**Kick-off: 20 kg robot arm for machine tending**

An operator of machining plants wants a six-axis articulated robot arm to load its lathes and grinders, running two shifts. Its own fitters keep the machines going and its own budget pays for every repair. We plan 120 arms a year, at a factory cost of no more than €28,000 each with motors and without the cabinet.

The arm stands on the floor. It must carry 20 kg at the full reach of 1803 mm, measured from the vertical axis to the centre of the tool flange. The load's centre of mass may lie 100 mm in front of the flange. Another 10 kg of valves and tool hoses, which the plants fit on the outside, weighs on the elbow. About the vertical the arm needs 300° of swing at 140°/s. The workshop hoists lift 250 kg, so the whole arm must stay below that.

Coolant spray and grinding dust call for IP64. If the control fails, the large swings must be caught mechanically at the ends of their travel, at full speed and load. With the power off, the arm must hold its pose.

These interfaces are fixed:
- Tool flange to ISO 9409-1-50-4-M6.
- Existing beds with six M16 threads on a 344 mm circle, at ±45°, ±90° and ±117° from the front, and two 10 mm locating pins on a 348 mm circle at ±68°.
- Existing 400 V cabinets with six servo drives, a 24 V brake supply and one M23 hybrid plug per axis.

The fitters must be able to renew lubricant in the large joints with the arm standing, find a lost zero without measuring equipment, and change a motor lead as a finished item.

Materials, processes and suppliers are open.

---

**What the load asks of six axes**

I start with the reach. The shoulder stands 190 mm in front of the vertical axis and the upper arm is 700 mm long. The wrist centre lies 815 mm along the forearm and 123 mm above the elbow axis, so it is √(815² + 123²) = 824 mm from the elbow. The flange adds 89 mm. With the wrist tilted 8.6° to bring everything into line, 190 + 700 + 824 + 89 = 1803 mm.

The payload weighs 196 N. With its centre 1713 mm from the shoulder it asks 336 Nm of J2. With the links I estimate 920 Nm, and the 10 kg on the elbow adds 98 N × 0.81 m = 79 Nm, as its pad then lies 110 mm beyond the elbow axis. J3 sees about 360 Nm. At the wrist, with the load 100 mm in front of the flange, J4 and J5 each need 196 N × 0.189 m = 37 Nm, plus a little for the wrist itself.

J1 carries no weight in its direction of turn, only inertia. I estimate 154 kg m² stretched out and loaded.

**Gears and motors**

For J1 to J3 I compare planetary gearboxes with cycloidal reducers. Three arc minutes of play in a planetary box at J2 is 1.4 mm at the flange. The cycloidal units have less play and bring main bearings that carry the next link, so I take them.

- J1: a 10 Nm motor through 35.75 × 3 = 107 gives 1,070 Nm. I rate the axis at 900 Nm, or 5.8 rad/s². 165°/s needs 2,950 rpm of a 3,000 rpm motor.
- J2: 12.5 Nm × 121 = 1,510 Nm, against a reducer rated 1,225 Nm and a demand of 999 Nm. A spring balancer would be one more part to wear and buy, and the margin makes it unnecessary.
- J3: 6 Nm × 121 = 726 Nm, with the reducer rated 600 Nm.
- J4: 2 Nm × 50 × 40/30 = 133 Nm, with the strain wave unit rated 76 Nm.
- J5: 1.3 Nm × 100 = 130 Nm, with its flat strain wave unit rated 47 Nm.
- J6: 1.3 Nm × 50 = 65 Nm, with its planetary gearbox rated 30 Nm.

The main bearings set another limit. J1's is rated for a tilting moment of 3,920 Nm, and I estimate 3,200 Nm at worst. To stay there, and under 580 Nm at J4, the controller must hold J2 to 5 rad/s² and J3 to 10 rad/s² when the loaded arm is stretched out.

**One-sided arm, hollow column**

The upper arm could sit in a fork at the shoulder or lie on one side. A fork needs a second bearing and encloses the motor. On one side, the reducer's own bearing does the work, the J2 motor stays free at the back, and the arm comes off with one set of screws. Twenty-one M10 hold it. At 35 kN each and a friction of 0.15 they carry 6,400 Nm, against the reducer's peak of 3,000 Nm.

All six leads enter through the base, so J1 has to be hollow. Its motor stands beside the axis and drives a 90-tooth centre gear with a 30-tooth pinion, round a cable tube of 52 mm bore.

In the wrist, a 130 mm motor does not fit in the 104 mm gap of the fork. Motors behind the elbow would need nested shafts and more bevel gears, which the cost aim does not favour. I lay both motors across the forearm instead. A belt in one fork arm drives J5. A belt in the other drives a cross shaft, a pair of mitre gears and the J6 gearbox. The price is that tilting J5 also turns J6, which the controller must take out.

At 350°/s, J5's input runs at 5,833 rpm. That is fast for grease, so this unit is half filled with gear oil through a port behind the wrist cover.

**Castings, bar and sheet at 120 a year**

A die for a 900 mm arm would cost perhaps €100,000, or over €800 an arm in the first year. Sand patterns suit the volume and allow cored hollow links. They ask for 1.5° of draft on most drawn faces and 3 mm of stock on most faces to be machined.

Base and carousel are ductile iron, since weight low down and near the vertical axis costs hardly any torque. Upper arm, elbow and forearm are A356 aluminium, together about 39 kg. The same walls in iron would add some 65 kg and break the 250 kg limit.

Everything else comes from stock, without tools of its own:
- Motor brackets, motor slides and the wrist housing are milled from 6061.
- The elbow cover, the hatch and the belt lid are laser-cut sheet.
- Shafts are turned from C45.
- The J1 gears and the input pinions are hobbed from 16MnCr5 and hardened.

Motors, reducers, bearings, seals, belts and mitre gears are bought.

**Catching a runaway arm**

At full speed, stretched and loaded, I estimate 640 J at J1, 380 J at J2 and 130 J at J3. A rigid stop would put that into the castings. Each of these axes instead has a steel dog that rocks on a pin between two polyurethane wedges. It meets its stop 1° beyond the controller's range, except at J2 backward.

A large wedge has 62 cm³, and I count on 10 J/cm³ when it is squeezed by a third. J2 then works at 6.1 J/cm³, J3's 20 cm³ wedge at 6.5, and J1 at 10.3, slightly over my figure. A motor that still drives pushes on while the wedge gives. At rated torque that adds 1,070 Nm × 7° = 131 J at J1, 1,510 Nm × 9° = 237 J at J2 and 726 Nm × 6° = 76 J at J3. J1 then comes to 12.4 J/cm³, J2 to 10.0 and J3 to 10.3, and the arm's weight takes J2 over too. A failed control may even push at the drives' peaks of 2,400, 3,000 and 1,450 Nm, which adds 293, 471 and 152 J instead. All three need wedges of more volume for that before release, and their nose forces must then be worked out again. The dogs are quenched and tempered 42CrMo4, for nose forces of up to 60 kN.

Backward, J2 has only about 3° before the arm reaches the carousel. There the dog stays clear of its stop, and a separate block, 80 × 26 × 29 mm, lands on the carousel and takes the blow alone. With 157 J from the motor's peak and up to 52 J of weight, its 60 cm³ come to 9.8 J/cm³. That is too near 10, so it is to be sized again with the wedges.

**Leads and service**

Each motor has one hybrid lead, 14 mm thick for J1 to J3 and 9 mm for J4 to J6. They make a spare turn in the base, which takes up J1's twist, and rise through the tube. J2 and J3 have motors on their axes, so the leads of J3 to J6 pass those joints outside, in two corrugated conduits on swivels. These are exposed, but they can be changed without opening a joint.

The J5 and J6 leads part at sockets on the elbow cover and go on through J4. Its sleeve has a 30 mm bore, which passes a 19 mm plug beside a 9 mm lead. Grommets and fittings are split, so a finished lead goes in plug first.

Grease for J1 goes in on top of the carousel and leaves at the front of the base. At J2 and J3 it goes in behind the reducer and leaves in the arm's pocket. Gauge pins find zero at J1, J2, J3 and J5, a key does it at J4, and the flange's pin hole at J6. Three hinged clamps take the tool hoses.

Assembly runs upward. The J1 reducer, tube and gear go into the carousel, and this turret is bolted to the base from inside. Motor and reducer of J2 follow, then the upper arm, the elbow with its drives, and the forearm with its wrist. Leads come next, then the remaining covers, lubricant and zeros.

**Against the memo**

- Reach: met, 1803 mm.
- 20 kg with its centre 100 mm out, and 10 kg on the elbow: met for holding torque on every axis. The two M6 threads under a hose clamp's bracket are no mount for the valves, so the elbow's casting has a milled pad on its roof, 56 × 52 mm, with four M6 threads 12 mm deep and 32 mm apart. Valves with their centre 100 mm off the pad pull with about 150 N on each of two screws. Acceleration at full stretch is limited as above. The reducers' ratings are to be confirmed with their suppliers.
- Swing: met, 340° at 165°/s against 300° at 140°/s.
- Mass: about 220 kg before the leads. Some 10 kg of leads and the 10 kg of valves make 240 kg against 250, too close to call met until the first arm is weighed.
- Flange and bed: met, with four M6 on 50 mm, six 18 mm holes on 344 mm and two 10 mm pin holes on 348 mm, at the angles asked.
- Cabinet: 400 V, 24 V brakes and six M23 sockets match. The operator must confirm that its drives give up to 28 A peak and read these encoders.
- IP64: to be tested. O-rings, lip seals and gaskets close the joints, and membrane plugs let the forearm breathe.
- Mechanical stops: not met at J1, J2 and J3, where the model still has the small wedges. With larger wedges, all three are to be tested with the motor driving, J1's first. J4 to J6 have none and rely on the controller. Whether they count as large swings is to be asked of the operator; if so, they need stops too.
- Holding without power: every motor has a brake. J2's must hold 999 / 121 = 8 Nm before friction, to be tested.
- Two-shift running: to be tested, above all conduits, belts and the J5 oil bath. The life of reducers and bearings is to be worked out from the plants' cycle.
- Lubricant, zeros and leads: met by layout. The J5 oil needs a cover taken off.
- €28,000: not costed. Quotes for castings, motors and reducers must be added up before release. Sand castings, stock material, belts in the wrist and no balancer serve it.

design.py (build123d, millimetres) builds the pieces and their assembly, and ends with product, the parts list, where each made piece names the folder of its shop programs. Its other words: bodies: what moves as one, the first standing still; joins: how the copies of a body hold; joints: a tree, each at 0 in the pose drawn; couples: gears, screws, belts and cables; cables: drawn only; order: each copy with the way it comes from, and how far; show: about six seconds of the product at work; stands: false if it is held, hung or bolted down; mounted: what a wall, door or bench holds; yearly: how many are made in a year; spec: the ratings, loads, sizes and flows of such a product; drives: what moves each axis; tools: tool points with their payload. Part 1 of 6:

FILE: design.py
import math
from bisect import bisect
from dataclasses import dataclass
from functools import cache
from itertools import accumulate

from build123d import *


# ---------------------------------------------------------------- Axes
SHOULDER_X, SHOULDER_Z = 190, 400
ARM_LENGTH = 700
ELBOW_OFFSET = 123
FOREARM_LENGTH = 815
FLANGE_X = 89
ARM_LEAN, FOREARM_RISE, FOREARM_ROLL, WRIST_TILT = 19.5, 19, -20, 28
J1_RANGE, J2_RANGE, J3_RANGE = (-170, 170), (ARM_LEAN - 90, ARM_LEAN + 150), (-164, 76)
OVERRUN = 1  # degrees beyond them, the buffered dogs of J1 to J3 meet their stops

# Each link is drawn in its own frame: x along the link, y across the robot, the near side at -y.
ARM = Pos(SHOULDER_X, 0, SHOULDER_Z) * Rot(0, -90 - ARM_LEAN, 0)
ELBOW = ARM * Pos(ARM_LENGTH, 0, 0) * Rot(0, 90 + ARM_LEAN - FOREARM_RISE, 0)
FOREARM = ELBOW * Pos(0, 0, ELBOW_OFFSET) * Rot(FOREARM_ROLL, 0, 0)
WRIST = FOREARM * Pos(FOREARM_LENGTH, 0, 0) * Rot(0, WRIST_TILT, 0)

# ---------------------------------------------------------------- Shop standards
X, Y, Z = Vector(1, 0, 0), Vector(0, 1, 0), Vector(0, 0, 1)
CUT = Mode.SUBTRACT
STOCK = 3  # machining stock on castings
DRAFT = 1.5
SLOPE = math.tan(math.radians(DRAFT))
LEAD = 0.6  # lead-in chamfer of seats and spigots
RING_RAMP = 30  # degrees: the lead-in of a bore that an O-ring enters
SLIP = 0.04  # what a spigot is under its bore
GUIDE_PLAY = 0.2  # what a tongue is under the groove or window that it slides in
TIGHT = 0.02  # what a seat is under the ring or plain dowel that is pressed into it
GASKET_SHEET, GASKET = 1.5, 1  # gaskets of soft closed-cell NBR foam, under covers whose screws stand far apart: as cut, and as squeezed
FLOOR_GASKET_SHEET, FLOOR_GASKET = 1, 0.8  # that of the floor plate is of solid NBR
WASHERS = {5: (5.3, 10, 1), 6: (6.4, 12, 1.6), 8: (8.4, 15, 1.6), 10: (10.5, 18, 1.6)}  # bore, outside, thickness: ISO 7089, from M8 ISO 7092
END_WASHER = (4.3, 16, 1.5)  # on the end of a shaft
DOWEL_L = {4: 10, 5: 12, 6: 16, 8: 20, 10: 24, 12: 36, 16: 45}  # ISO 8734
OVERSIZE = 0.03  # the stock reamer for a hole that slips onto a dowel
DIAMOND_TIGHT = {4: 0.03, 5: 0.03, 6: 0.03, 8: 0.035, 10: 0.035}  # what a diamond pin's shank is over its hole
DIAMOND_LAND = 1.2  # what is left round on each side of a diamond pin's head
REAM = 0.2  # what a drill leaves for the reamer
PITCH = {3: 0.5, 4: 0.7, 5: 0.8, 6: 1.0, 8: 1.25, 10: 1.5, 12: 1.75, 20: 1.5}
TAP_DRILL = {3: 2.5, 4: 3.3, 5: 4.2, 6: 5.0, 8: 6.8, 10: 8.5, 12: 10.2, 20: 18.5}
CLEAR = {4: 4.5, 5: 5.5, 6: 6.6, 8: 9, 10: 11, 12: 13.5}
HEAD = {4: 7, 5: 8.5, 6: 10, 8: 13, 10: 16, 12: 18}  # ISO 4762
HEX_KEY = {4: 3, 5: 4, 6: 5, 8: 6, 10: 8, 12: 10}
SUNK_HEAD = {4: 9, 5: 11.2, 6: 13.4}  # ISO 10642
KEYS = {10: (3, 1.4), 11: (4, 1.8), 14: (5, 2.3), 19: (6, 2.8), 24: (8, 3.3)}  # DIN 6885: width, depth in the hub
MOTOR_PILOT_L = {130: 3.5, 95: 3, 80: 3, 60: 2.5}  # IEC 60072, by the pilot's diameter
FACE_SEAL = 0.75  # the gap of an O-ring between two faces, in cords
RUN_OUT = 3.5  # pitches drilled beyond a blind thread
POINT = 0.18  # height of a 140 degree drill point, in diameters


def polar(r, angle):
    return r * math.cos(math.radians(angle)), r * math.sin(math.radians(angle))


def spaced(count, first=0):
    return [first + 360 * k / count for k in range(count)]


def around(centre, axis, r, angles):
    """Points on a circle about X (from y to z), Y (from x to z) or Z (from x to y)."""
    u, v = (Y, Z) if axis == X else (X, Z) if axis == Y else (X, Y)
    return [Vector(centre) + u * a + v * b for a, b in (polar(r, angle) for angle in angles)]


def moved(points, by):
    return [Vector(p) + by for p in points]


def rod(at, way, d, start, end):
    return Solid.make_cylinder(d / 2, end - start, Plane(Vector(at) + way * start, z_dir=way))


def cone(at, way, d0, d1, start, end):
    return Solid.make_cone(d0 / 2, d1 / 2, end - start, Plane(Vector(at) + way * start, z_dir=way))


def block(x0, x1, y0, y1, z0, z1):
    return Solid.make_box(x1 - x0, y1 - y0, z1 - z0, Plane((x0, y0, z0)))


def turned(profile, at=(0, 0, 0), way=Z):
    """A body of revolution from (diameter, height) corners."""
    outline = Wire.make_polygon([(d / 2, 0, h) for d, h in profile])
    return Solid.revolve(Face(outline), 360, Axis.Z).moved(Plane(at, z_dir=way).location)


def ring_groove(d, z, cord):
    """Profile corners of an O-ring's groove in a spigot, from low to high."""
    return [(d - SLIP, z - 0.67 * cord), (d - 1.55 * cord, z - 0.67 * cord), (d - 1.55 * cord, z + 0.67 * cord), (d - SLIP, z + 0.67 * cord)]


def side_plane(y):
    """The plane of the side view at y: its x is x, its y is z."""
    return Plane((0, y, 0), x_dir=X, z_dir=-Y)


def lofted_across(*rows):
    """A ruled solid through polygons (y, [(x, z), ...])."""
    return Solid.make_loft([Wire.make_polygon([(x, y, z) for x, z in corners]) for y, corners in rows], ruled=True)


def drafted_block(x0, x1, y0, y1, z0, z1):
    """A block with draft away from the parting at y = 0."""
    def at(y):
        less = SLOPE * abs(y)
        return y, [(x0 + less, z0 + less), (x1 - less, z0 + less), (x1 - less, z1 - less), (x0 + less, z1 - less)]
    return lofted_across(*(at(y) for y in ((y0, 0, y1) if y0 < 0 < y1 else (y0, y1))))


def sector(inner, outer, first, last):
    """A part of a ring between two angles."""
    arc = lambda r, *angles: Edge.make_three_point_arc(*(polar(r, a) for a in angles))
    middle = (first + last) / 2
    return Face(Wire([arc(outer, first, middle, last), Edge.make_line(polar(outer, last), polar(inner, last)),
                      arc(inner, last, middle, first), Edge.make_line(polar(inner, first), polar(outer, first))]))


def rounded_outline(plane, w, h, r):
    flat = Wire.make_rect(w, h)
    return plane * flat.fillet_2d(min(r, min(w, h) / 2 - 0.01), flat.vertices())


@dataclass
class Holes:
    """Equal holes that enter at the points "at", against the direction "out".
    kind: "through", "blind", "tap" (blind), "tap through", "ream" (blind, H7), "ream through", "seat" (flat, cleared over depth above the point) or "sink"."""
    at: list
    out: Vector
    d: float
    depth: float
    kind: str = "through"

    def solids(self):
        r, deep = self.d, -self.depth
        if self.kind == "seat":
            return [rod(p, self.out, r, 0, self.depth) for p in self.at]
        if self.kind == "sink":
            return [cone(p, self.out, 0.01, r + 1, -r / 2, 0.5) for p in self.at]
        if self.kind == "blind":
            return [turned([(0, 1), (r, 1), (r, deep), (0, deep - POINT * r)], p, self.out) for p in self.at]
        if self.kind in ("tap", "ream"):
            core, end = (TAP_DRILL[r], deep - RUN_OUT * PITCH[r]) if self.kind == "tap" else (r - REAM, deep - 1)
            shape = [(0, 1), (r, 1), (r, deep), (core, deep), (core, end), (0, end - POINT * core)]
            return [turned(shape, p, self.out) for p in self.at]
        return [rod(p, self.out, r, deep - 0.5, 1) for p in self.at]

    def from_behind(self):
        """The same through holes, entered from their other end."""
        return Holes(moved(self.at, self.out * -self.depth), -self.out, self.d, self.depth, self.kind)

    def threads(self):
        """The entries for a bought unit's tapped holes."""
        return [{"male": False, "d": self.d, "pitch": PITCH[self.d], "from": list(p), "to": list(p - self.out * self.depth)} for p in self.at]


def dowel_hole(at, out, d):
    """The blind hole of a dowel that stands half in it."""
    return Holes([Vector(at)], out, d, DOWEL_L[round(d)] / 2 + 0.5, "ream")


@dataclass
class Bore:
    """A round seat or, with no depth, a faced circle. cored: the hole that is there before; above: metal over the mouth; ramp: the lead-in's angle to the axis."""
    at: tuple
    out: Vector
    d: float
    depth: float = 0
    cored: float = 0
    above: float = 0
    lead: float = 0
    ramp: float = 45

    @property
    def lead_depth(self):
        return self.lead / math.tan(math.radians(self.ramp))

    def solids(self):
        mouth = [(self.d + 2 * self.lead, self.above + 0.5), (self.d + 2 * self.lead, 0), (self.d, -self.lead_depth)] if self.lead else [(self.d, self.above + 0.5)]
        return [turned([(0, self.above + 0.5), *mouth, (self.d, -self.depth), (0, -self.depth)], self.at, self.out)]


@dataclass
class Recess:
    """A milled rectangle with round corners. floor: the plane of its floor; height: metal over it."""
    floor: Plane
    w: float
    h: float
    r: float
    height: float

    def solids(self):
        return [Solid.extrude(Face(rounded_outline(self.floor, self.w, self.h, self.r)), self.floor.z_dir * (self.height + 0.5))]


def machine(*features):
    """Takes the features out of the part being built."""
    add([solid for feature in features for solid in feature.solids()], mode=CUT, clean=False)


def eased(rows, x):
    """The row at x, on curves that pass through the given rows and never overshoot them."""
    rates = [[(v - u) / (b[0] - a[0]) for u, v in zip(a, b)] for a, b in zip(rows, rows[1:])]
    slopes = [rates[0], *([2 * p * q / (p + q) if p * q > 0 else 0 for p, q in zip(a, b)] for a, b in zip(rates, rates[1:])), rates[-1]]
    k = min(max(bisect([row[0] for row in rows], x) - 1, 0), len(rows) - 2)
    h = rows[k + 1][0] - rows[k][0]
    t = (x - rows[k][0]) / h
    return [(1 + 2 * t) * (1 - t) ** 2 * a + t * (1 - t) ** 2 * h * p + t * t * (3 - 2 * t) * b + t * t * (t - 1) * h * q
            for a, b, p, q in zip(rows[k], rows[k + 1], slopes[k], slopes[k + 1])]


def hoop(x, half, z0, z1, mid, full_above, full_below):
    """A section across x, widest at mid, with draft away from y = 0. Fullness 2 is an ellipse, 6 nearly square."""
    fine = []
    for k in range(401):
        across, high = math.sin(k * math.pi / 400), math.cos(k * math.pi / 400)
        reach, power = (z1 - mid, 2 / full_above) if high > 0 else (z0 - mid, 2 / full_below)
        y = half * abs(across) ** power if 0 < k < 400 else 0
        fine.append(Vector(x, y, mid + (reach - math.copysign(SLOPE * y * (1 - y / half), reach)) * abs(high) ** power))
    run = [0, *accumulate((b - a).length for a, b in zip(fine, fine[1:]))]
    spots = [(bisect(run, s := run[-1] * k / 16) - 1, s) for k in range(1, 16)]
    points = [fine[0], *(fine[i] + (fine[i + 1] - fine[i]) * ((s - run[i]) / (run[i + 1] - run[i])) for i, s in spots), fine[-1]]
    step = run[-1] / 16
    return Wire([Edge.make_spline([Vector(x, side * p.Y, p.Z) for p in points], [Vector(0, side, -SLOPE) * step, Vector(0, -side, -SLOPE) * step],
                                  parameters=list(range(17)), scale=False) for side in (1, -1)])


def hull(rows, step=16):
    """A smooth solid along x through rows (x, half width, bottom, top, widest line, fullness above, fullness below)."""
    first, last = rows[0][0], rows[-1][0]
    count = round((last - first) / step)
    return Solid.make_loft([hoop(*eased(rows, first + (last - first) * k / count)) for k in range(count + 1)])


# ---------------------------------------------------------------- End stops
# J1 to J3 each have a dog that rocks between two polyurethane buffers of 70 Shore D. Squeezed by a third, these take 10 J a cm3 at 50 MPa.
# Stretched out with the full load and at full speed, the arm brings 640 J to J1, 380 J to J2 and 130 J to J3; it stops within 7, 9 and 6 degrees.
# The nose then bears up to 60 kN (J3: 36 kN). Dogs and frames are cut from quenched and tempered bar, which yields at 750 MPa, and stay under 480.
# A motor that still drives adds 131, 237 and 76 J. That is too much for these buffers, which need more volume before release.
DOG_REACH, NOSE_ROOT, NOSE_STEP, TAIL_STEP, DOG_FLOAT = 125, 104, 101, 26, 0.3  # along the dog, from its pin; its play under the bridge
BUFFER_SPAN, HORN_TIP, BRIDGE_END, FRAME_WALL = (42, 100), 106, 20, 7


def both_sides(corners):
    """A closed outline from its half at +y."""
    return [*corners, *((x, -y) for x, y in corners[::-1])]


@dataclass
class Rocker:
    """A dog on a pin, in a frame that bridges its tail. The pin stands on the seat at the origin, and the nose points along +x at the joint's axis.
    root_r: from that axis to the nose's root; fan: the angle of a buffer's wedge; sunk: how deep the screws' heads lie."""
    t: float
    half: float
    nose_t: float
    tail_t: float
    root_r: float
    fan: float
    wide: float
    pin: int
    pin_at: tuple
    screw: int
    screw_at: tuple
    sunk: float
    gauge_r: float
    gauge_d: float

    @property
    def pivot_r(self):
        return self.root_r + NOSE_ROOT

    @property
    def spread(self):
        """Half the nose's angle, seen from the joint's axis."""
        return math.degrees(math.atan(self.half / self.root_r))

    @property
    def back(self):
        return -self.half - 2 - FRAME_WALL

    def nose_half(self, x):
        return self.half * (self.pivot_r - x) / self.root_r

    def on_horn(self, x):
        """The point of the frame that faces this point of the dog's flank."""
        return tuple(Vector(x, self.half).rotate(Axis.Z, self.fan))[:2]

    def pins(self, z=0):
        return [Vector(x, y, z) for x, y in ((0, 0), *both_sides([self.pin_at]))]

    def screws(self, z=0):
        return [Vector(x, y, z) for x, y in both_sides([self.screw_at])]

    def seat(self, plane):
        """The pins' holes and the screws' threads in the casting that carries it. The holes are reamed under size, as the fit alone holds the pins."""
        return (Holes([plane.from_local_coords(p) for p in self.pins()], plane.z_dir, self.pin - TIGHT, DOWEL_L[self.pin] - self.t + 0.5, "ream"),
                Holes([plane.from_local_coords(p) for p in self.screws()], plane.z_dir, self.screw, 2 * self.screw - 1, "tap"))

    def dog_outline(self):
        corners = both_sides([(0, self.half), (NOSE_ROOT, self.half), (DOG_REACH, self.nose_half(DOG_REACH))])
        return Wire([*Wire.make_polygon(corners, close=False).edges(), Edge.make_three_point_arc(corners[-1], (-self.half, 0), corners[0])])

    @property
    def dog_steps(self):
        return [Recess(Plane((x, 0, z)), 60, 2 * self.half + 50, 1, self.t - z) for x, z in ((TAIL_STEP - 30, self.tail_t), (NOSE_STEP + 30, self.nose_t))]

    @property
    def dog_eye(self):
        return Bore((0, 0, self.tail_t), Z, self.pin + 0.1, self.tail_t + 1, lead=LEAD)

    @property
    def gauge_way(self):
        """The gauge pin of the joint's zero passes through the nose."""
        return Holes([Vector(self.pivot_r - self.gauge_r, 0, self.nose_t)], Z, self.gauge_d, self.nose_t)

    def frame_outline(self):
        tip, root = self.on_horn(HORN_TIP), self.on_horn((BRIDGE_END + polar(self.half, self.fan)[1]) / polar(1, self.fan)[0])
        outline = Wire.make_polygon(both_sides([(self.back, self.half + 11), (4, self.wide), (tip[0], self.wide), tip, root]))
        return outline.fillet_2d(8, [v for v in outline.vertices() if v.X < BRIDGE_END + 1])

    @property
    def tail_room(self):
        first, last = self.back + FRAME_WALL, BRIDGE_END + 8
        return Recess(Plane(((first + last) / 2, 0, self.tail_t + DOG_FLOAT), x_dir=X, z_dir=-Z), last - first, 2 * self.half + 11, 8, self.tail_t + DOG_FLOAT)

    @property
    def frame_holes(self):
        """The dowels are pressed into the link; the frame is reamed over size, and slips onto all three."""
        head = self.t - self.sunk
        return [Holes(self.pins(self.t), Z, self.pin + OVERSIZE, self.t, "ream through"), Holes(self.screws(head), Z, CLEAR[self.screw], head),
                *([Holes(self.screws(head), Z, HEAD[self.screw] + 1, self.sunk, "seat")] if self.sunk else [])]

    def buffer_outline(self):
        return Wire.make_polygon([*((x, self.half) for x in BUFFER_SPAN), *(self.on_horn(x) for x in BUFFER_SPAN[::-1])])


LARGE_ROCKER = Rocker(t=30, half=15, nose_t=11, tail_t=22, root_r=113, fan=30, wide=78, pin=16, pin_at=(20, 64), screw=12, screw_at=(14, 42), sunk=0, gauge_r=101, gauge_d=9)
SMALL_ROCKER = Rocker(t=18, half=20, nose_t=13, tail_t=12, root_r=97, fan=16, wide=62, pin=12, pin_at=(30, 48), screw=10, screw_at=(9, 39), sunk=10, gauge_r=84, gauge_d=7)
LANDING_L, LANDING_W, LANDING_T = 80, 26, 29  # backward, J2 has only 3 degrees to stop in: a buffer on the side of its frame lands on the carousel a quarter of a degree beyond the range

# ---------------------------------------------------------------- Base
FOOT_D, FOOT_H = 384, 20
CONE_FOOT_D, CONE_SHIFT, CONE_TOP_D, CONE_H = 324, 20, 252, 152
BASE_WALL, BOX_WALL = 19, 12
BASE_TOP, BASE_BOSS_D, BASE_CEILING = 158, 204, 134
BOX_BACK, BOX_HALF, BOX_H, BOX_TAPER = -176, 115, 145, 1.1
WINDOW_W, WINDOW_H, WINDOW_Z = 164, 84, 74
PANEL_W, PANEL_H, PANEL_T = 200, 120, 3
J1_PILOT = 110
ANCHORS = around((0, 0, FOOT_H - 2), Z, 172, (45, 90, 117, -45, -90, -117))
HOLD_BOLTS = around((0, 0, BASE_CEILING + 2), Z, 80, spaced(9))
PANEL_SCREWS = [Vector(BOX_BACK, y, WINDOW_Z + z) for y in (-91, 0, 91) for z in (-51, 51)]
FLOOR_X, FLOOR_D, FLOOR_OPENING, FLOOR_T, LEDGE_H = 8, 276, 240, 3, 22  # a plate on a cast ledge closes the base from below
LUG_X = -138
DOG_ANGLE, DOG_R, DOG_Z = 115, 157, 273  # the J1 stop: a dog hangs from the carousel's far side, and meets a tooth opposite it on the base
TOOTH_RADII, TOOTH_FOOT, TOOTH_TOP, BUTTRESS_W = (128, 171), 145, 167, 44
OUTLET, DRAIN = Vector(*polar(88, 20), BASE_TOP), Vector(123, polar(88, 20)[1], 143)  # J1's old grease leaves down through the reducer and out at the front

BASE_SOLE = Bore((0, 0, 0), -Z, FOOT_D + 60, cored=FLOOR_OPENING - 2 * FLOOR_X, above=STOCK)
FLOOR_SEAT = Bore((FLOOR_X, 0, 0), -Z, FLOOR_D + 2, 7, FLOOR_OPENING)
FLOOR_THREADS = Holes(around((FLOOR_X, 0, FLOOR_SEAT.depth), Z, 129, spaced(12, 15)), -Z, 5, 8, "tap")
SITE_PINS = Holes(around((0, 0, 0), Z, 174, (68, -68)), -Z, 10, 12, "ream")  # for the two pins that locate the robot on its bed
BASE_BOLT_SEATS = Holes(HOLD_BOLTS, -Z, 22, 8, "seat")
BASE_EARTH_SEAT = Holes([Vector(-62, 0, BASE_CEILING + 2)], -Z, 22, 8, "seat")
BASE_EARTH_THREAD = Holes(BASE_EARTH_SEAT.at, -Z, 6, 11, "tap")
BASE_TOP_FACE = Bore((0, 0, BASE_TOP), Z, BASE_BOSS_D + 6, cored=J1_PILOT - 2 * STOCK, above=STOCK)
BASE_PILOT = Bore((0, 0, BASE_TOP), Z, J1_PILOT, BASE_TOP - BASE_CEILING + 1, J1_PILOT - 2 * STOCK, lead=LEAD)
BASE_BOLT_HOLES = Holes(moved(HOLD_BOLTS, Z * 22), Z, CLEAR[12], 22)
BASE_DOWEL = dowel_hole((*polar(80, 100), BASE_TOP), Z, 10)
BASE_LUG_FACE = Recess(Plane((LUG_X - 3, 0, BASE_TOP)), 44, 50, 10, STOCK)
J1_ZERO = Holes([Vector(LUG_X, 0, BASE_TOP)], Z, 8, 10, "ream")  # at zero, a gauge pin through the carousel's lug drops into it
OUTLET_HOLES = [Holes([OUTLET - Z * depth], Z, d, depth, "seat") for d, depth in ((14, FACE_SEAL * 2), (8, 19))]  # the seat of an O-ring, and a well
DRAIN_HOLES = [Holes([DRAIN], X, 15, 8, "seat"), Holes([DRAIN], X, 8, 11, "tap"), Holes([DRAIN], X, TAP_DRILL[8], DRAIN.X - OUTLET.X - 2)]
ANCHOR_SEATS = Holes(ANCHORS, Z, 40, 72, "seat")  # clear upward, for an M16 washer and a socket
ANCHOR_HOLES = Holes(ANCHORS, Z, 18, FOOT_H - 2)  # for M16 anchor bolts
FOOT_FLAT = Recess(Plane((FOOT_D / 2 - 1.5, 0, FOOT_H / 2), x_dir=Y, z_dir=X), 70, FOOT_H + 6, 2, 2)  # the base stands on it while its back is milled
BASE_BACK_FACE = Recess(Plane((BOX_BACK, 0, 72), x_dir=Y, z_dir=-X), 276, 176, 10, 7)
PANEL_THREADS = Holes(PANEL_SCREWS, -X, 5, 8, "tap")


def stop_tooth(z):
    """A section of the J1 stop's tooth. Its flanks lie where those of the dog's nose arrive."""
    free, more = math.radians(180 - J1_RANGE[1] - OVERRUN), SLOPE * (TOOTH_TOP - z)
    half = lambda r: r * math.tan(free) - LARGE_ROCKER.nose_half(DOG_Z - z) / math.cos(free)
    return Wire.make_polygon([Vector(r, t, z).rotate(Axis.Z, DOG_ANGLE + 180) for r, t in both_sides([(r, half(r)) for r in (TOOTH_RADII[0] - more, TOOTH_RADII[1] + more)])])


@cache
def base_skin():
    with BuildPart() as skin:
        add(cone((0, 0, 0), Z, FOOT_D + 0.6, FOOT_D - 0.6, -STOCK, FOOT_H))
        fillet(skin.edges().sort_by(Axis.Z)[-1], 4)
        add(Solid.make_loft([Wire.make_circle(CONE_FOOT_D / 2 + 1.5, Plane((CONE_SHIFT, 0, FOOT_H - 5))), Wire.make_circle(CONE_TOP_D / 2, Plane((0, 0, CONE_H)))]))
        add(cone((0, 0, 0), Z, BASE_BOSS_D + 1, BASE_BOSS_D, CONE_H - 5, BASE_TOP + STOCK))
        back = BOX_BACK - STOCK - 3
        with BuildPart() as box:
            with BuildSketch(Plane.XY.offset(-STOCK)):
                with Locations((back, 0)):
                    Rectangle(150, 2 * BOX_HALF + 2, align=(Align.MIN, Align.CENTER))
            extrude(amount=BOX_H + STOCK, taper=BOX_TAPER)
            fillet(box.edges().group_by(Axis.Z)[-1].filter_by(Axis.X), 4)
        # Lug on top of the box.
        with BuildSketch(Plane((LUG_X - 3, 0, BOX_H - 1))):
            RectangleRounded(22, 28, 3)
        extrude(amount=BASE_TOP + STOCK - BOX_H + 1, taper=DRAFT)
        # Tooth of the J1 stop, on a buttress down the cone.
        with BuildSketch(Plane.XY.offset(TOOTH_FOOT)):
            with PolarLocations(TOOTH_RADII[1] - 28, 1, DOG_ANGLE + 180):
                RectangleRounded(60, BUTTRESS_W, 6)
        extrude(amount=FOOT_H - 5 - TOOTH_FOOT, taper=-DRAFT)
        add(Solid.make_loft([stop_tooth(z) for z in (TOOTH_FOOT - 1, TOOTH_TOP)], ruled=True))
        add(block(-250, back, -150, 150, -10, 200), mode=CUT)
    return skin.part


@cache
def base_room():
    with BuildPart() as room:
        add(Solid.make_loft([Wire.make_circle(CONE_FOOT_D / 2 - BASE_WALL + 3, Plane((CONE_SHIFT - 4, 0, -STOCK - 1))),
                             Wire.make_circle(CONE_TOP_D / 2 - BASE_WALL + 4, Plane((2, 0, BASE_CEILING)))]))
        fillet(room.edges().sort_by(Axis.Z)[-1], 8)
        with BuildSketch(Plane((-112, 0, -STOCK - 1))):
            RectangleRounded(100, 2 * (BOX_HALF - BOX_WALL), 10)
        extrude(amount=BOX_H - BOX_WALL + STOCK - 1, taper=DRAFT)
        # Ledge for the floor plate, and bosses behind the seats of the two front anchors.
        add(rod((0, 0, 0), Z, FOOT_D + 20, -STOCK - 2, LEDGE_H), mode=CUT)
        add([cone(p, Z, 62, 52, 0, 70) for p in ANCHORS[::3]], mode=CUT)
        add(rod((FLOOR_X, 0, 0), Z, FLOOR_OPENING, -STOCK - 1, LEDGE_H + 1))
        add(rod((0, 0, 0), Z, J1_PILOT - 2 * STOCK, 100, BASE_TOP + STOCK + 1))
        with BuildSketch(Plane((-150, 0, WINDOW_Z), x_dir=Y, z_dir=-X)):
            RectangleRounded(WINDOW_W, WINDOW_H, 10)
        extrude(amount=36)
    return room.part


def make_base():
    with BuildPart() as base:
        add(base_skin())
        add(base_room(), mode=CUT)
        machine(BASE_SOLE, FLOOR_SEAT, FLOOR_THREADS, SITE_PINS, BASE_BOLT_SEATS, BASE_EARTH_SEAT, BASE_EARTH_THREAD, BASE_TOP_FACE, BASE_PILOT, BASE_BOLT_HOLES, BASE_DOWEL,
                BASE_LUG_FACE, J1_ZERO, *OUTLET_HOLES, *DRAIN_HOLES, ANCHOR_SEATS, ANCHOR_HOLES, FOOT_FLAT, BASE_BACK_FACE, PANEL_THREADS)
    return base.part


# ---------------------------------------------------------------- Carousel
DISC_D, DISC_Z, DISC_TOP = 262, 229, 294
DRUM_D, DRUM_FACE, DRUM_END, SHROUD_D = 240, -55, 105, 214
J2_BODY_D, J2_WALL, J2_MOTOR_FACE = 186, -22, 1
J1_SPIGOT_D, J1_MOTOR_Y, J1_MOTOR_Z, J1_PAD_END = 210, 90, 291, 154
GEAR_ROOM_D, GEAR_ROOM_TOP, GEAR_BEARING_TOP = 148, 260, 272.5  # the bearing has 0.5 of end float
SEAL_TOP, SEAL_LIP = 288, 72  # the tube's seal goes in from below against a lip, so that grease can't push it out
LUG_D, LUG_TOP = 92, 277
SIDE_PAD_Y, SIDE_PAD_Z = -143, 277
CLAMP_ANGLE, CLAMP_R, CLAMP_Z, CLAMP_SCREW_GAP = -121, 128, 254, 30
STAND_X, STAND_Y = -93, 83
SHOULDER = Vector(SHOULDER_X, 0, SHOULDER_Z)
J1_CASE_BOLTS = around((0, 0, DISC_Z), Z, 116.5, [a for a in spaced(16) if a not in (90, 292.5)])
J2_CASE_R, J2_CASE_ANGLES = LARGE_ROCKER.gauge_r, spaced(16, 11.25)
J2_CASE_BOLTS = around(SHOULDER + Y * DRUM_FACE, Y, J2_CASE_R, J2_CASE_ANGLES)
CLAMP_OUT = Vector(*polar(1, CLAMP_ANGLE))
CLAMP_FLAT = Plane(CLAMP_OUT * CLAMP_R + Z * CLAMP_Z, x_dir=-Z, z_dir=CLAMP_OUT)
DOG_SEAT = Plane((*polar(DOG_R, DOG_ANGLE), DOG_Z), x_dir=-Z, z_dir=Vector(*polar(1, DOG_ANGLE)))

CAROUSEL_SOLE = Recess(Plane((-5, 20, DISC_Z), x_dir=X, z_dir=-Z), 380, 360, 20, 7)
J1_SEAT = Bore((0, 0, DISC_Z), -Z, J1_SPIGOT_D, 8, GEAR_ROOM_D, lead=0.8, ramp=RING_RAMP)
GEAR_BEARING_SEAT = Bore((0, 0, GEAR_ROOM_TOP), -Z, 100, GEAR_BEARING_TOP - GEAR_ROOM_TOP, SEAL_LIP, lead=LEAD)  # H7, for a 6816 whose outer ring has a point load
GEAR_BEARING_RELIEF = Bore((0, 0, GEAR_BEARING_TOP), -Z, 94, 2, SEAL_LIP)
J1_CASE_THREADS = Holes(J1_CASE_BOLTS, -Z, 10, 19, "tap")
J1_CASE_DOWEL = dowel_hole((*polar(116.5, 292.5), DISC_Z), -Z, 8)
DOG_FACE = Recess(DOG_SEAT.shift_origin(DOG_SEAT.origin - Z * 10), 100, 2 * LARGE_ROCKER.wide + 60, 10, STOCK)
DOG_DOWELS, DOG_THREADS = LARGE_ROCKER.seat(DOG_SEAT)
SEAL_LAND = Bore((0, 0, J1_MOTOR_Z), Z, 88, cored=SEAL_LIP, above=5)
SEAL_SEAT = Bore((0, 0, GEAR_BEARING_TOP + GEAR_BEARING_RELIEF.depth), -Z, 80, SEAL_TOP - GEAR_BEARING_TOP - GEAR_BEARING_RELIEF.depth, SEAL_LIP, lead=LEAD)
J1_MOTOR_PAD = Recess(Plane((0, 77, J1_MOTOR_Z)), 108, 178, 10, 6.5)
J1_MOTOR_PILOT = Bore((0, J1_MOTOR_Y, J1_MOTOR_Z), Z, 95, MOTOR_PILOT_L[95] + FACE_SEAL * 2, lead=LEAD)  # an O-ring of 2 mm cord lies on its floor
PINION_ROOM = Bore((0, J1_MOTOR_Y, J1_MOTOR_Z - J1_MOTOR_PILOT.depth), Z, 54, 50)  # it ends 4 above the reducer's O-ring, whose bore stays whole
J1_MOTOR_THREADS = Holes(around((0, J1_MOTOR_Y, J1_MOTOR_Z), Z, 57.5, spaced(4, 45)), Z, 8, 14, "tap")
LUG_FACE = Recess(Plane((LUG_X, 0, LUG_TOP)), 120, 270, 10, 18)
LUG_BORE = Holes([Vector(LUG_X, 0, LUG_TOP)], Z, 16, LUG_TOP - DISC_Z, "ream through")  # guides the gauge pin of J1's zero
DRESS_THREADS = Holes(around((LUG_X, 0, LUG_TOP), Z, 36, spaced(4, 45)), Z, 6, 12, "tap")
STAND_THREADS = Holes([Vector(STAND_X - 25, STAND_Y + y, LUG_TOP) for y in (-13, 13)], Z, 6, 12, "tap")
FILLER = Vector(-14, -61, 289)
FILLER_SEAT = Holes([FILLER], Z, 28, 6, "seat")
FILLER_THREAD = Holes([FILLER], Z, 20, FILLER.Z - GEAR_ROOM_TOP, "tap through")
J2_FACE = Bore(SHOULDER + Y * DRUM_FACE, -Y, DRUM_D + 4, cored=J2_BODY_D - 2 * STOCK, above=STOCK)
J2_SEAT = Bore(SHOULDER + Y * DRUM_FACE, -Y, J2_BODY_D, J2_WALL - DRUM_FACE, J2_BODY_D - 2 * STOCK, lead=1.5, ramp=RING_RAMP)
J2_MOTOR_PILOT = Bore(SHOULDER + Y * J2_WALL, -Y, 130, J2_MOTOR_FACE - J2_WALL + STOCK + 1, 124)
J2_CASE_THREADS = Holes(J2_CASE_BOLTS, -Y, 10, 19, "tap")
J2_CASE_DOWEL = dowel_hole(SHOULDER + Y * DRUM_FACE - X * J2_CASE_R, -Y, 8)
J2_INLET = Holes([SHOULDER + (0, J2_WALL, -83)], -Y, 8, J2_MOTOR_FACE - J2_WALL + STOCK, "tap through")  # grease goes in behind the reducer
SIDE_PAD_THREADS = Holes([Vector(x - 2, SIDE_PAD_Y, SIDE_PAD_Z) for x in (-20, 20)], -Y, 8, 12, "tap")
J2_MOTOR_SEAT = Bore(SHOULDER + Y * J2_MOTOR_FACE, Y, 192, cored=124, above=STOCK)
J2_MOTOR_GROOVE = Bore(J2_MOTOR_SEAT.at, Y, 135.2, FACE_SEAL * 2, J2_MOTOR_PILOT.d)  # for an O-ring of 2 mm cord
J2_MOTOR_THREADS = Holes(around(J2_MOTOR_SEAT.at, Y, 82.5, spaced(4, 45)), Y, 10, 13.5, "tap")
CLAMP_FACE = Recess(CLAMP_FLAT, 92, 56, 10, 4)
CLAMP_THREADS = Holes([CLAMP_FLAT.origin + Z * z for z in (-CLAMP_SCREW_GAP / 2, CLAMP_SCREW_GAP / 2)], CLAMP_OUT, 5, 10, "tap")


@cache
def carousel_skin():
    low = DISC_Z - 2 * STOCK + 0.2
    with BuildPart() as drum:
        add(cone(SHOULDER, -Y, DRUM_D + 2, DRUM_D + 2 - 2 * SLOPE * 58, 0, STOCK - DRUM_FACE))
        add(cone(SHOULDER, Y, DRUM_D + 2, DRUM_D + 2 - 2 * SLOPE * DRUM_END, 0, DRUM_END))
        # The shroud round the motor is cut back at the front.
        split(bisect_by=Plane(SHOULDER + Y * 112, z_dir=(0.56, 1, -0.1)), keep=Keep.BOTTOM)
        # Flat on top of the drum's near half.
        flat = lambda y: (y, [(SHOULDER_X + x, SHOULDER_Z + z + SLOPE * y) for x, z in ((-60, 115.5), (60, 115.5), (60, 130), (-60, 130))])
        add(lofted_across(flat(0), flat(-60)), mode=CUT)
    with BuildPart() as skin:
        add(rod((0, 0, 0), Z, DISC_D, low, DISC_TOP + 1))
        add(rod((LUG_X, 0, 0), Z, LUG_D, low, LUG_TOP + STOCK + 1))
        add(drafted_block(-250, 250, -160, 160, low, DISC_TOP), mode=Mode.INTERSECT)
        add(drafted_block(-131.5, -50, 0, STAND_Y + 26, low + 0.3, LUG_TOP + STOCK + 2))
        add(drafted_block(-52, 52, 0, J1_PAD_END, low + 0.1, DISC_TOP + STOCK))
        add(drum.part)
        # Pad for the frame of the J1 stop
        (x0, y0, _), (x1, y1, _) = sorted((DOG_SEAT.from_local_coords((0, side * LARGE_ROCKER.wide, STOCK)) for side in (-1, 1)), key=lambda p: p.Y)
        pad = lambda y, *ends: (y, [(x, z) for way, z in ((1, low + 0.2 + SLOPE * y), (-1, DISC_TOP + 0.5 - SLOPE * y)) for x in ends[::way]])
        add(lofted_across(pad(0, x0 - SLOPE * y0, 51), pad(y0, x0, 48), pad(y1, x1, 46)))
        # Web and gusset that carry the drum.
        web = lambda y, less: (y, [(56 + less, 270), (100, low + 1 + less), (122 - less, low + 1 + less), (258 - less, 300.5 + less), (190, 400), (73 + less, 385), (56 + less, 300)])
        add(lofted_across(web(-52, 1.6), web(0, 0), web(42, 1.3)))
        # Pocket that thins the web
        with BuildSketch(side_plane(0)):
            with Locations((108, 281)):
                SlotOverall(74, 36, rotation=-8)
        extrude(amount=-112, taper=-DRAFT, mode=CUT)
        # Pad for a hose clamp.
        with BuildSketch(side_plane(-110)):
            with Locations((-2, SIDE_PAD_Z)):
                SlotOverall(74, 28)
        extrude(amount=-SIDE_PAD_Y - 110, taper=DRAFT)
        # Notch in the rim below the arm.
        add(lofted_across((-58, [(74, 265), (140, 265), (140, 310), (69, 310)]), (-140, [(71, 262), (140, 262), (140, 310), (66, 310)])), mode=CUT)
    return skin.part


@cache
def carousel_rooms():
    """The cores of the gear room, the J2 reducer's seat and the motor's shroud."""
    gear = turned([(0, 215), (GEAR_ROOM_D, 215), (GEAR_ROOM_D, GEAR_ROOM_TOP - 3), (GEAR_ROOM_D - 6, GEAR_ROOM_TOP), (SEAL_LIP, GEAR_ROOM_TOP), (SEAL_LIP, 300), (0, 300)])
    bore = J2_BODY_D - 2 * STOCK
    shoulder = turned([(0, -62), (bore, -62), (bore, J2_WALL - STOCK - 3), (bore - 6, J2_WALL - STOCK), (124, J2_WALL - STOCK), (124, J2_MOTOR_FACE + STOCK),
                       (SHROUD_D - 12, J2_MOTOR_FACE + STOCK), (SHROUD_D - 2, J2_MOTOR_FACE + STOCK + 5), (SHROUD_D, DRUM_END + 2), (0, DRUM_END + 2)], SHOULDER, Y)
    return [gear, shoulder]


def make_carousel():
    with BuildPart() as carousel:
        add(carousel_skin())
        add(carousel_rooms(), mode=CUT)
        machine(CAROUSEL_SOLE, J1_SEAT, GEAR_BEARING_SEAT, GEAR_BEARING_RELIEF, J1_CASE_THREADS, J1_CASE_DOWEL, DOG_FACE, DOG_DOWELS, DOG_THREADS,
                SEAL_LAND, SEAL_SEAT, J1_MOTOR_PAD, J1_MOTOR_PILOT, PINION_ROOM, J1_MOTOR_THREADS, LUG_FACE, LUG_BORE, DRESS_THREADS, STAND_THREADS, FILLER_SEAT, FILLER_THREAD,
                J2_FACE, J2_SEAT, J2_MOTOR_PILOT, J2_CASE_THREADS, J2_CASE_DOWEL, J2_INLET, SIDE_PAD_THREADS, J2_MOTOR_SEAT, J2_MOTOR_GROOVE, J2_MOTOR_THREADS, CLAMP_FACE, CLAMP_THREADS)
    return carousel.part


# ---------------------------------------------------------------- Upper arm
ARM_SEAT, ARM_BACK, ARM_PARTING, ARM_FLOOR = -100, -102, -106, -115
ARM_WALL = 9
BOW_R, BOW_X, BOW_Y = 1400, 330, -254  # the outer face is an arc
# x, half width at the back, half width of the raised spine
ARM_ROWS = [(-5, 109, 95), (60, 106, 84), (130, 101, 69), (200, 97, 56), (280, 93, 48), (360, 90, 45.5), (440, 89, 45.5), (520, 89, 49), (590, 89.5, 57), (650, 90.5, 68), (706, 91.5, 78.5)]
ARM_START, ARM_END, RIB_W = -5, 706, 14
ARM_PILOT = 40
CABLE_PORTS, CABLE_PORT_D, FITTING_SCREW_GAP, FITTING_TURN = (324, 430), 40, 60, -40
STOP_SEAT, STOP_RIB, STOP_RIB_SPAN = -101, -135, (-16, 44)  # inside the arm, a cross rib lies under the pins and screws of each stop
J3_CASE_R, J3_CASE_ANGLES, J3_ZERO_ANGLE = SMALL_ROCKER.gauge_r, spaced(20, 12), 273
J2_OUTPUT_BOLTS = [p for turn in spaced(3) for r, angles in ((63, (-34, -17, 0, 17, 34)), (46, (-25.5, 25.5))) for p in around((0, ARM_SEAT, 0), Y, r, [turn + a for a in angles])]
J3_OUTPUT_BOLTS = [p for turn in spaced(3, 60) for r, angles in ((49, (-27, -9, 9, 27)), (34, (-14, 14))) for p in around((ARM_LENGTH, ARM_SEAT, 0), Y, r, [turn + a for a in angles])]
ARM_POCKETS = [(0, -7, 73, 80, 42), (ARM_LENGTH, 708, 59.5, 626, 37)]  # axis, the large end's place and radius, the small end's place and radius
ARM_RIBS = [(0, 72, 60, -160, 44), (ARM_LENGTH, 54, 0, -146, 48)]  # axis, length, the first rib's angle, y of their hub, their rise toward the wall


@dataclass
class Stop:
    """A steel segment under some of a reducer's case screws, and the rocker on the arm's back whose nose meets its ends.
    Angles run from x to z: nose in the arm's frame, the others in the case's."""
    rocker: Rocker
    axis: float
    nose: float
    inner_r: float
    angles: tuple
    screw: int
    bolts: list

    @property
    def radii(self):
        return self.inner_r, self.rocker.root_r

    @property
    def middle(self):
        return sum(self.angles) / 2

    def on_segment(self, angles, z):
        """In the segment's own frame, where its middle lies on +y."""
        return around((0, 0, z), Z, self.rocker.gauge_r, [a + 90 - self.middle for a in angles])

    @property
    def holes(self):
        return Holes(self.on_segment(self.bolts, SEGMENT_T - self.screw), Z, CLEAR[self.screw], SEGMENT_T - self.screw)

    @property
    def seats(self):
        return Holes(self.holes.at, Z, HEAD[self.screw] + 1, self.screw, "seat")

    @property
    def plane(self):
        out = around((0, 0, 0), Y, 1, [self.nose])[0]
        return Plane(Vector(self.axis, STOP_SEAT, 0) + out * self.rocker.pivot_r, x_dir=-out, z_dir=Y)

    def face(self, more=4):
        first, last = self.rocker.back, BUFFER_SPAN[1] - 4
        return Recess(self.plane.shift_origin(self.plane.from_local_coords(((first + last) / 2, 0))), last - first + 2 * more, 2 * (self.rocker.wide + more), 10 + more, STOCK)

    def pad(self):
        seat = self.face(0)
        return Solid.extrude_taper(Face(rounded_outline(seat.floor.offset(-3), seat.w, seat.h, seat.r)), Y * (3 + STOCK), DRAFT)

    def rib(self):
        x0, x1 = sorted(self.plane.from_local_coords((x, 0)).X for x in STOP_RIB_SPAN)
        return lofted_across(*((y, [(x0 - more, -100), (x1 + more, -100), (x1 + more, 100), (x0 - more, 100)]) for y, more in ((STOP_RIB, 0), (ARM_BACK, 6))))


def segment_ends(rocker, nose, drawn, travel):
    """Where a segment ends, so that it meets the nose OVERRUN beyond its case's travel from the angle as drawn."""
    return (nose + rocker.spread + OVERRUN - drawn - min(travel)) % 360, (nose - rocker.spread - OVERRUN - drawn - max(travel)) % 360


SEGMENT_T, SEGMENT_PIN_ANGLE = 21, 270
J2_STOP = Stop(LARGE_ROCKER, 0, 0, 91, (198, segment_ends(LARGE_ROCKER, 0, -90 - ARM_LEAN, J2_RANGE)[1]), 10, J2_CASE_ANGLES[9:13])
J3_NOSE = J3_ZERO_ANGLE - 90
J3_STOP = Stop(SMALL_ROCKER, ARM_LENGTH, J3_NOSE, 75.5, segment_ends(SMALL_ROCKER, J3_NOSE, FOREARM_RISE - 90 - ARM_LEAN, [-end for end in J3_RANGE]), 8, J3_CASE_ANGLES[:5])
ARM_STOPS = (J2_STOP, J3_STOP)
SEGMENT_DOWEL = dowel_hole(J2_STOP.on_segment([SEGMENT_PIN_ANGLE], 0)[0], -Z, J2_CASE_DOWEL.d - TIGHT)  # reamed under size, as the hole in the case has no floor
# Between the two horns that the nose meets, the segment of J3 is lower.
GUARD_WAIST = Recess(Plane((0, J3_CASE_R, 12)), 75, 80, 1, SEGMENT_T - 12)
GUARD_SEATS = Holes(moved(J3_STOP.seats.at[1:-1], Z * -GUARD_WAIST.height), Z, J3_STOP.seats.d, J3_STOP.seats.depth, "seat")

def bow(x):
    return BOW_Y + BOW_R - math.sqrt(BOW_R ** 2 - (x - BOW_X) ** 2)


ARM_FACES = [Bore((x, ARM_SEAT, 0), Y, d + 6, above=STOCK) for x, d in ((0, 160), (ARM_LENGTH, 128))]
ARM_PILOTS = [Bore((x, ARM_SEAT, 0), Y, ARM_PILOT, 5, lead=LEAD) for x in (0, ARM_LENGTH)]
ARM_DOWELS = [dowel_hole(around((x, ARM_SEAT, 0), Y, r, [angle])[0], Y, d) for x, r, angle, d in ((0, 60, 60, 10), (ARM_LENGTH, 48, 0, 8))]  # under the ribs
# With the arm upright and the forearm square to it, gauge pins pass through these holes into the cases of J2 and J3
ARM_ZEROS = [Holes(around((stop.axis, ARM_BACK, 0), Y, stop.rocker.gauge_r, [stop.nose]), Y, d, ARM_BACK - ARM_FLOOR + STOCK, "ream through") for stop, d in zip(ARM_STOPS, (8, 6))]
STOP_DOWELS, STOP_THREADS = zip(*(stop.rocker.seat(stop.plane) for stop in ARM_STOPS))
# The old grease of J2 and J3 leaves through the reducers' outputs, past an O-ring, and by a screw in the floor of each pocket
ARM_OUTLETS = Holes([around((x, ARM_SEAT, 0), Y, r, [angle])[0] for x, r, angle in ((0, 30, 228), (ARM_LENGTH, 52, 225))], Y, 6, ARM_SEAT - ARM_FLOOR + STOCK, "tap through")
ARM_OUTLET_RINGS = Holes(moved(ARM_OUTLETS.at, Y * -FACE_SEAL * 1.5), Y, 11, FACE_SEAL * 1.5, "seat")
ARM_OUTLET_SEATS = Holes(moved(ARM_OUTLETS.at, Y * (ARM_FLOOR - ARM_SEAT)), -Y, 12, 6, "seat")
PORT_FACES = [Bore((x, ARM_SEAT, 0), Y, 90, cored=CABLE_PORT_D - 2 * STOCK, above=STOCK) for x in CABLE_PORTS]
PORT_WALL = ARM_SEAT - ARM_BACK + ARM_WALL
ARM_PORTS = [Bore(face.at, Y, CABLE_PORT_D, PORT_WALL + 2, face.cored, lead=LEAD) for face in PORT_FACES]
PORT_THREADS = Holes([p for face in PORT_FACES for p in around(face.at, Y, FITTING_SCREW_GAP / 2, spaced(2, -FITTING_TURN))], Y, 5, PORT_WALL, "tap through")
ARM_EARTH_THREAD = Holes([Vector(CABLE_PORTS[0] - 15, ARM_SEAT, 31)], Y, 6, PORT_WALL, "tap through")  # on the port's milled face
ARM_BOLT_HOLES = [Holes(bolts, Y, CLEAR[m], ARM_SEAT - ARM_FLOOR + STOCK) for bolts, m in ((J2_OUTPUT_BOLTS, 10), (J3_OUTPUT_BOLTS, 8))]
ARM_BOLT_SEATS = [Holes(moved(bolts, Y * (ARM_FLOOR - ARM_SEAT)), -Y, d, depth, "seat") for bolts, d, depth in ((J2_OUTPUT_BOLTS, 20, 30), (J3_OUTPUT_BOLTS, 18, 12))]
ARM_CLAMP_THREADS = [Holes([Vector(x, bow(x) - 0.5, z) for z in (-15, 15)], -Y, 6, ARM_WALL + 2, "tap through") for x in (183, 198, 506, 521)]


def arm_outline(y, less=0):
    """The arm's outline at depth y: the wide back blends into the spine."""
    t = min(max((-138 - y) / 40, 0), 1)
    t = t * t * (3 - 2 * t)

    def half(x):
        _, back, spine = eased(ARM_ROWS, x)
        return (1 - t) * (back + 0.11 * (y - ARM_PARTING)) + t * (spine + 0.11 * (y + 240)) - less
    sides = [Edge.make_spline([(x, y, way * half(x)) for x in (ARM_START + (ARM_END - ARM_START) * k / 7 for k in range(8))], [X * 100, X * 100], parameters=list(range(8)), scale=False) for way in (1, -1)]
    ends = [Edge.make_three_point_arc((x, y, half(x)), (x + way * half(x), y, 0), (x, y, -half(x))) for x, way in ((ARM_END, 1), (ARM_START, -1))]
    return Wire([sides[0], ends[0], sides[1], ends[1]])


def bowed(less=0):
    return rod((BOW_X, BOW_Y + BOW_R, 0), Z, 2 * (BOW_R - less), -150, 150)


def arm_ribs(axis, r, first_angle, hub_y, rise):
    """Three ribs that meet over the axis, where they dip."""
    with BuildPart() as ribs:
        with BuildSketch(side_plane(ARM_FLOOR)) as star:
            with Locations((axis, 0)):
                for angle in spaced(3, first_angle):
                    Rectangle(r + 32, RIB_W, rotation=angle, align=(Align.MIN, Align.CENTER))
            fillet(star.vertices().sort_by_distance((axis, 0, 0))[:3], 18)
        extrude(amount=135, taper=1.1)
        dip = Edge.make_spline([(0, 0, 0), (0.5 * r, -0.5 * rise, 0), (r, -rise, 0), (r + 60, -rise - 8, 0)], [X, X])
        bowl = Solid.revolve(Face(Wire([dip, *Wire.make_polygon([dip @ 1, (r + 60, -150, 0), (0, -150, 0), dip @ 0], close=False).edges()])), 360, Axis.Y)
        add(Pos(axis, hub_y, 0) * Rot(0, 0, math.degrees(math.asin((axis - BOW_X) / BOW_R))) * Rot(0, 90, 0) * bowl, mode=CUT)
        fillet([e for e in ribs.faces().filter_by(GeomType.REVOLUTION).edges() if e.length > RIB_W and len(ribs.faces().filter_by(lambda f: e in f.edges())) == 2], 4)
    return ribs.part


@cache
def arm_pocket(axis, head, r, tail, tail_r):
    floor = ARM_FLOOR - 2
    way = math.copysign(1, tail - axis)
    lean = math.degrees(math.acos((r - tail_r) / abs(tail - head)))
    (a, b), (c, d) = polar(r, lean), polar(tail_r, lean)
    with BuildPart() as pocket:
        with BuildSketch(side_plane(floor)):
            with BuildLine():
                ThreePointArc((head + way * a, b), (head - way * r, 0), (head + way * a, -b))
                Line((head + way * a, -b), (tail + way * c, -d))
                ThreePointArc((tail + way * c, -d), (tail + way * tail_r, 0), (tail + way * c, d))
                Line((tail + way * c, d), (head + way * a, b))
            make_face()
        extrude(amount=145, dir=-Y, taper=-DRAFT)
        fillet(pocket.edges().group_by(Axis.Y)[-1], 3)
    return pocket.part


@cache
def arm_skin():
    with BuildPart() as skin:
        add(Solid.make_loft([arm_outline(ARM_PARTING - 80 + polar(80, 7.5 * k)[0]) for k in range(25)]))
        add(bowed(), mode=Mode.INTERSECT)
        fillet(skin.faces().filter_by(GeomType.CYLINDER).edges(), 9)
        add([arm_pocket(*sizes) - arm_ribs(*ribs) for sizes, ribs in zip(ARM_POCKETS, ARM_RIBS)], mode=CUT, clean=False)
        fillet([e for rim in skin.faces().filter_by(GeomType.CYLINDER).sort_by(SortBy.AREA)[-1].inner_wires() for e in rim.edges()], 4)
        add(Solid.make_loft([arm_outline(ARM_PARTING), Pos(0, ARM_BACK - ARM_PARTING, 0) * arm_outline(ARM_PARTING, 2.5)], ruled=True), clean=False)
        for face in ARM_FACES + PORT_FACES:
            add(cone(face.at, Y, face.d - 4, face.d - 6, -3, STOCK), clean=False)
        add([stop.pad() for stop in ARM_STOPS], clean=False)
    return skin.part


@cache
def arm_room():
    with BuildPart() as room:
        def section(x):
            _, back, spine = eased(ARM_ROWS, x)
            half = [(ARM_BACK - ARM_WALL, back - ARM_WALL - 2), (-140, back - ARM_WALL - 7), (-168, spine - 1), (bow(x) + ARM_WALL, spine - ARM_WALL - 2)]
            corners = Wire.make_polygon([(x, y, z) for y, z in half] + [(x, y, -z) for y, z in half[::-1]])
            return corners.fillet_2d(5, corners.vertices())
        add(Solid.make_loft([section(x) for x in range(136, 577, 44)]))
        add([stop.rib() for stop in ARM_STOPS], mode=CUT)
        for x in CABLE_PORTS:
            add(rod((x, ARM_BACK, 0), Y, CABLE_PORT_D - 2 * STOCK, -20, 6))
    return room.part


def make_upper_arm():
    with BuildPart() as arm:
        add(arm_skin(), clean=False)
        add(arm_room(), mode=CUT, clean=False)
        machine(*ARM_FACES, *ARM_PILOTS, *ARM_DOWELS, J2_STOP.face(), J3_STOP.face(), *STOP_DOWELS, *STOP_THREADS, *ARM_ZEROS, *PORT_FACES, *ARM_PORTS, PORT_THREADS, ARM_EARTH_THREAD,
                *ARM_BOLT_HOLES, *ARM_BOLT_SEATS, ARM_OUTLETS, ARM_OUTLET_RINGS, ARM_OUTLET_SEATS, *ARM_CLAMP_THREADS)
    return arm.part


# ---------------------------------------------------------------- Elbow
ELBOW_R, ELBOW_FACE, ELBOW_BACK, NECK_END = 104, -68, 62, 283
J3_BODY_D, J3_WALL, J3_WALL_BACK, J3_MOTOR_FACE = 152, -34, -21, -14
J4_SEAT_X, J4_FLANGE_D, J4_BODY_D, J4_BODY_END = 251, 147, 115, 217
BELLY_Z, DRUM_FLAT = -8, 97
NECK = Vector(0, 0, ELBOW_OFFSET)
ELBOW_ROWS = [(-98, 40, -20, 30, 5, 2, 2), (-88, 54, -36, 76, 20, 2.2, 2), (-72, 61, -40, 114, 38, 2.1, 2), (-44, 66, -36, 146, 58, 2, 2), (6, 70, -20, 177, 84, 1.9, 2),
              (70, 75, 12, 195, 108, 2, 2), (125, 78, 36, 201, 120, 2, 2), (185, 79, 44, 202, 123, 2, 2), (NECK_END + STOCK, 79, 44, 202, 123, 2, 2)]
ELBOW_ROOM_ROWS = [(-62, 42, 30, 106, 58, 2.1, 2), (-40, 53, 20, 138, 66, 2, 2), (6, 59, 20, 168, 86, 1.9, 2), (70, 66, 30, 187, 108, 2, 2),
                   (125, 68, 48, 192, 120, 2, 2), (175, 66, 56, 189, 123, 2, 2), (213, 60, 63, 183, 123, 2, 2)]
J3_CASE_BOLTS = around((0, ELBOW_FACE, 0), Y, J3_CASE_R, J3_CASE_ANGLES)
COVER_SCREWS = [Vector(x, ELBOW_BACK, z) for x, z in (polar(96, 130), polar(96, 180), polar(96, 230), polar(96, 280), polar(96, 330), (140, -2.5), (196, -2.5), (196, 108), (100, 108), (10, 108))]
BELLY_SCREWS = [Vector(x, y, BELLY_Z) for x in (142, 219) for y in (-28, 28)]
BRACKET = Plane((24, -62, 148), x_dir=Vector(math.cos(math.radians(30)), 0, 0.5), z_dir=-Y)  # the pad for the clamp's bracket
BRACKET_SCREWS = [BRACKET.origin + BRACKET.x_dir * u for u in (-15, 15)]
VALVE_X, VALVE_TOP, VALVE_L, VALVE_W = 80, 210, 56, 52  # the pad on the roof that carries the plants' valves

J3_FACE = Bore((0, ELBOW_FACE, 0), -Y, 192, cored=J3_BODY_D - 2 * STOCK, above=6)
J3_SEAT = Bore((0, ELBOW_FACE, 0), -Y, J3_BODY_D, J3_WALL - ELBOW_FACE, J3_BODY_D - 2 * STOCK, lead=1.5, ramp=RING_RAMP)
J3_MOTOR_PILOT = Bore((0, J3_WALL, 0), -Y, 95, J3_MOTOR_FACE - J3_WALL + STOCK + 1, 89)
J3_CASE_THREADS = Holes(J3_CASE_BOLTS, -Y, 8, 22, "tap")
J3_CASE_DOWEL = dowel_hole(around((0, ELBOW_FACE, 0), Y, J3_CASE_R, [J3_ZERO_ANGLE - 90])[0], -Y, 6)
J3_INLET = Vector(1 - ELBOW_R, J3_WALL + 2, 0)  # grease goes in from the drum's rear, into the gap behind the reducer
J3_INLET_HOLES = [Holes([J3_INLET], -X, 15, 4, "seat"), Holes([J3_INLET], -X, 8, 11, "tap"), Holes([J3_INLET], -X, TAP_DRILL[8], 40, "blind")]
BRACKET_FACE = Recess(BRACKET, 62, 32, 5, 6)
BRACKET_THREADS = Holes(BRACKET_SCREWS, -Y, 6, 10, "tap")
VALVE_FACE = Recess(Plane((VALVE_X, 0, VALVE_TOP)), VALVE_L + 8, VALVE_W + 8, 5, STOCK)
VALVE_THREADS = Holes([Vector(VALVE_X + x, y, VALVE_TOP) for x in (-16, 16) for y in (-16, 16)], Z, 6, 12, "tap")  # they end in the wall, and so need no plugs
COVER_FACES = [Bore((0, ELBOW_BACK, 0), Y, 2 * ELBOW_R + 6, cored=170, above=14), Recess(Plane((98, ELBOW_BACK, 46), x_dir=X, z_dir=Y), 238, 140, 10, 18)]
J3_MOTOR_SEAT = Bore((0, J3_MOTOR_FACE, 0), Y, 150, cored=89, above=STOCK)
J3_MOTOR_GROOVE = Bore(J3_MOTOR_SEAT.at, Y, 99, FACE_SEAL * 1.5, J3_MOTOR_PILOT.d)  # for an O-ring of 1.5 mm cord
J3_MOTOR_THREADS = Holes(around(J3_MOTOR_SEAT.at, Y, 57.5, spaced(4, 45)), Y, 8, 12, "tap")
COVER_THREADS = Holes(COVER_SCREWS, Y, 4, 8.5, "tap")
NECK_FACE = Bore(NECK + X * NECK_END, X, 170, cored=J4_FLANGE_D - 5, above=STOCK)
J4_FLANGE_ROOM = Bore(NECK + X * NECK_END, X, J4_FLANGE_D + 1, NECK_END - J4_SEAT_X, J4_BODY_D - 2 * STOCK, lead=LEAD)
J4_SEAT = Bore(NECK + X * J4_SEAT_X, X, J4_BODY_D, J4_SEAT_X - J4_BODY_END, J4_BODY_D - 2 * STOCK, lead=LEAD)
J4_CASE_THREADS = Holes(around(NECK + X * J4_SEAT_X, X, 66, spaced(12)), X, 5, 11, "tap")
J4_CASE_DOWEL = dowel_hole(around(NECK + X * J4_SEAT_X, X, 66, [15])[0], X, 5)
NECK_ZERO = Recess(Plane((NECK_END - 4, 76.5, ELBOW_OFFSET), x_dir=X, z_dir=Y), 20, 6, 3, 3)  # at zero, a key lies in it and in the forearm's slot
FOOT_FACE = Recess(Plane((-ELBOW_R - 2, 0, 0), x_dir=Y, z_dir=-X), 120, 84, 10, 4)  # the elbow stands on this pad while its neck is bored
BELLY_FACE = Recess(Plane((180, 6, BELLY_Z), x_dir=X, z_dir=-Z), 126, 156, 10, 16)
BELLY_THREADS = [Holes(BELLY_SCREWS[:2], -Z, 6, 11, "tap through"), Holes(BELLY_SCREWS[2:], -Z, 6, 12, "tap")]
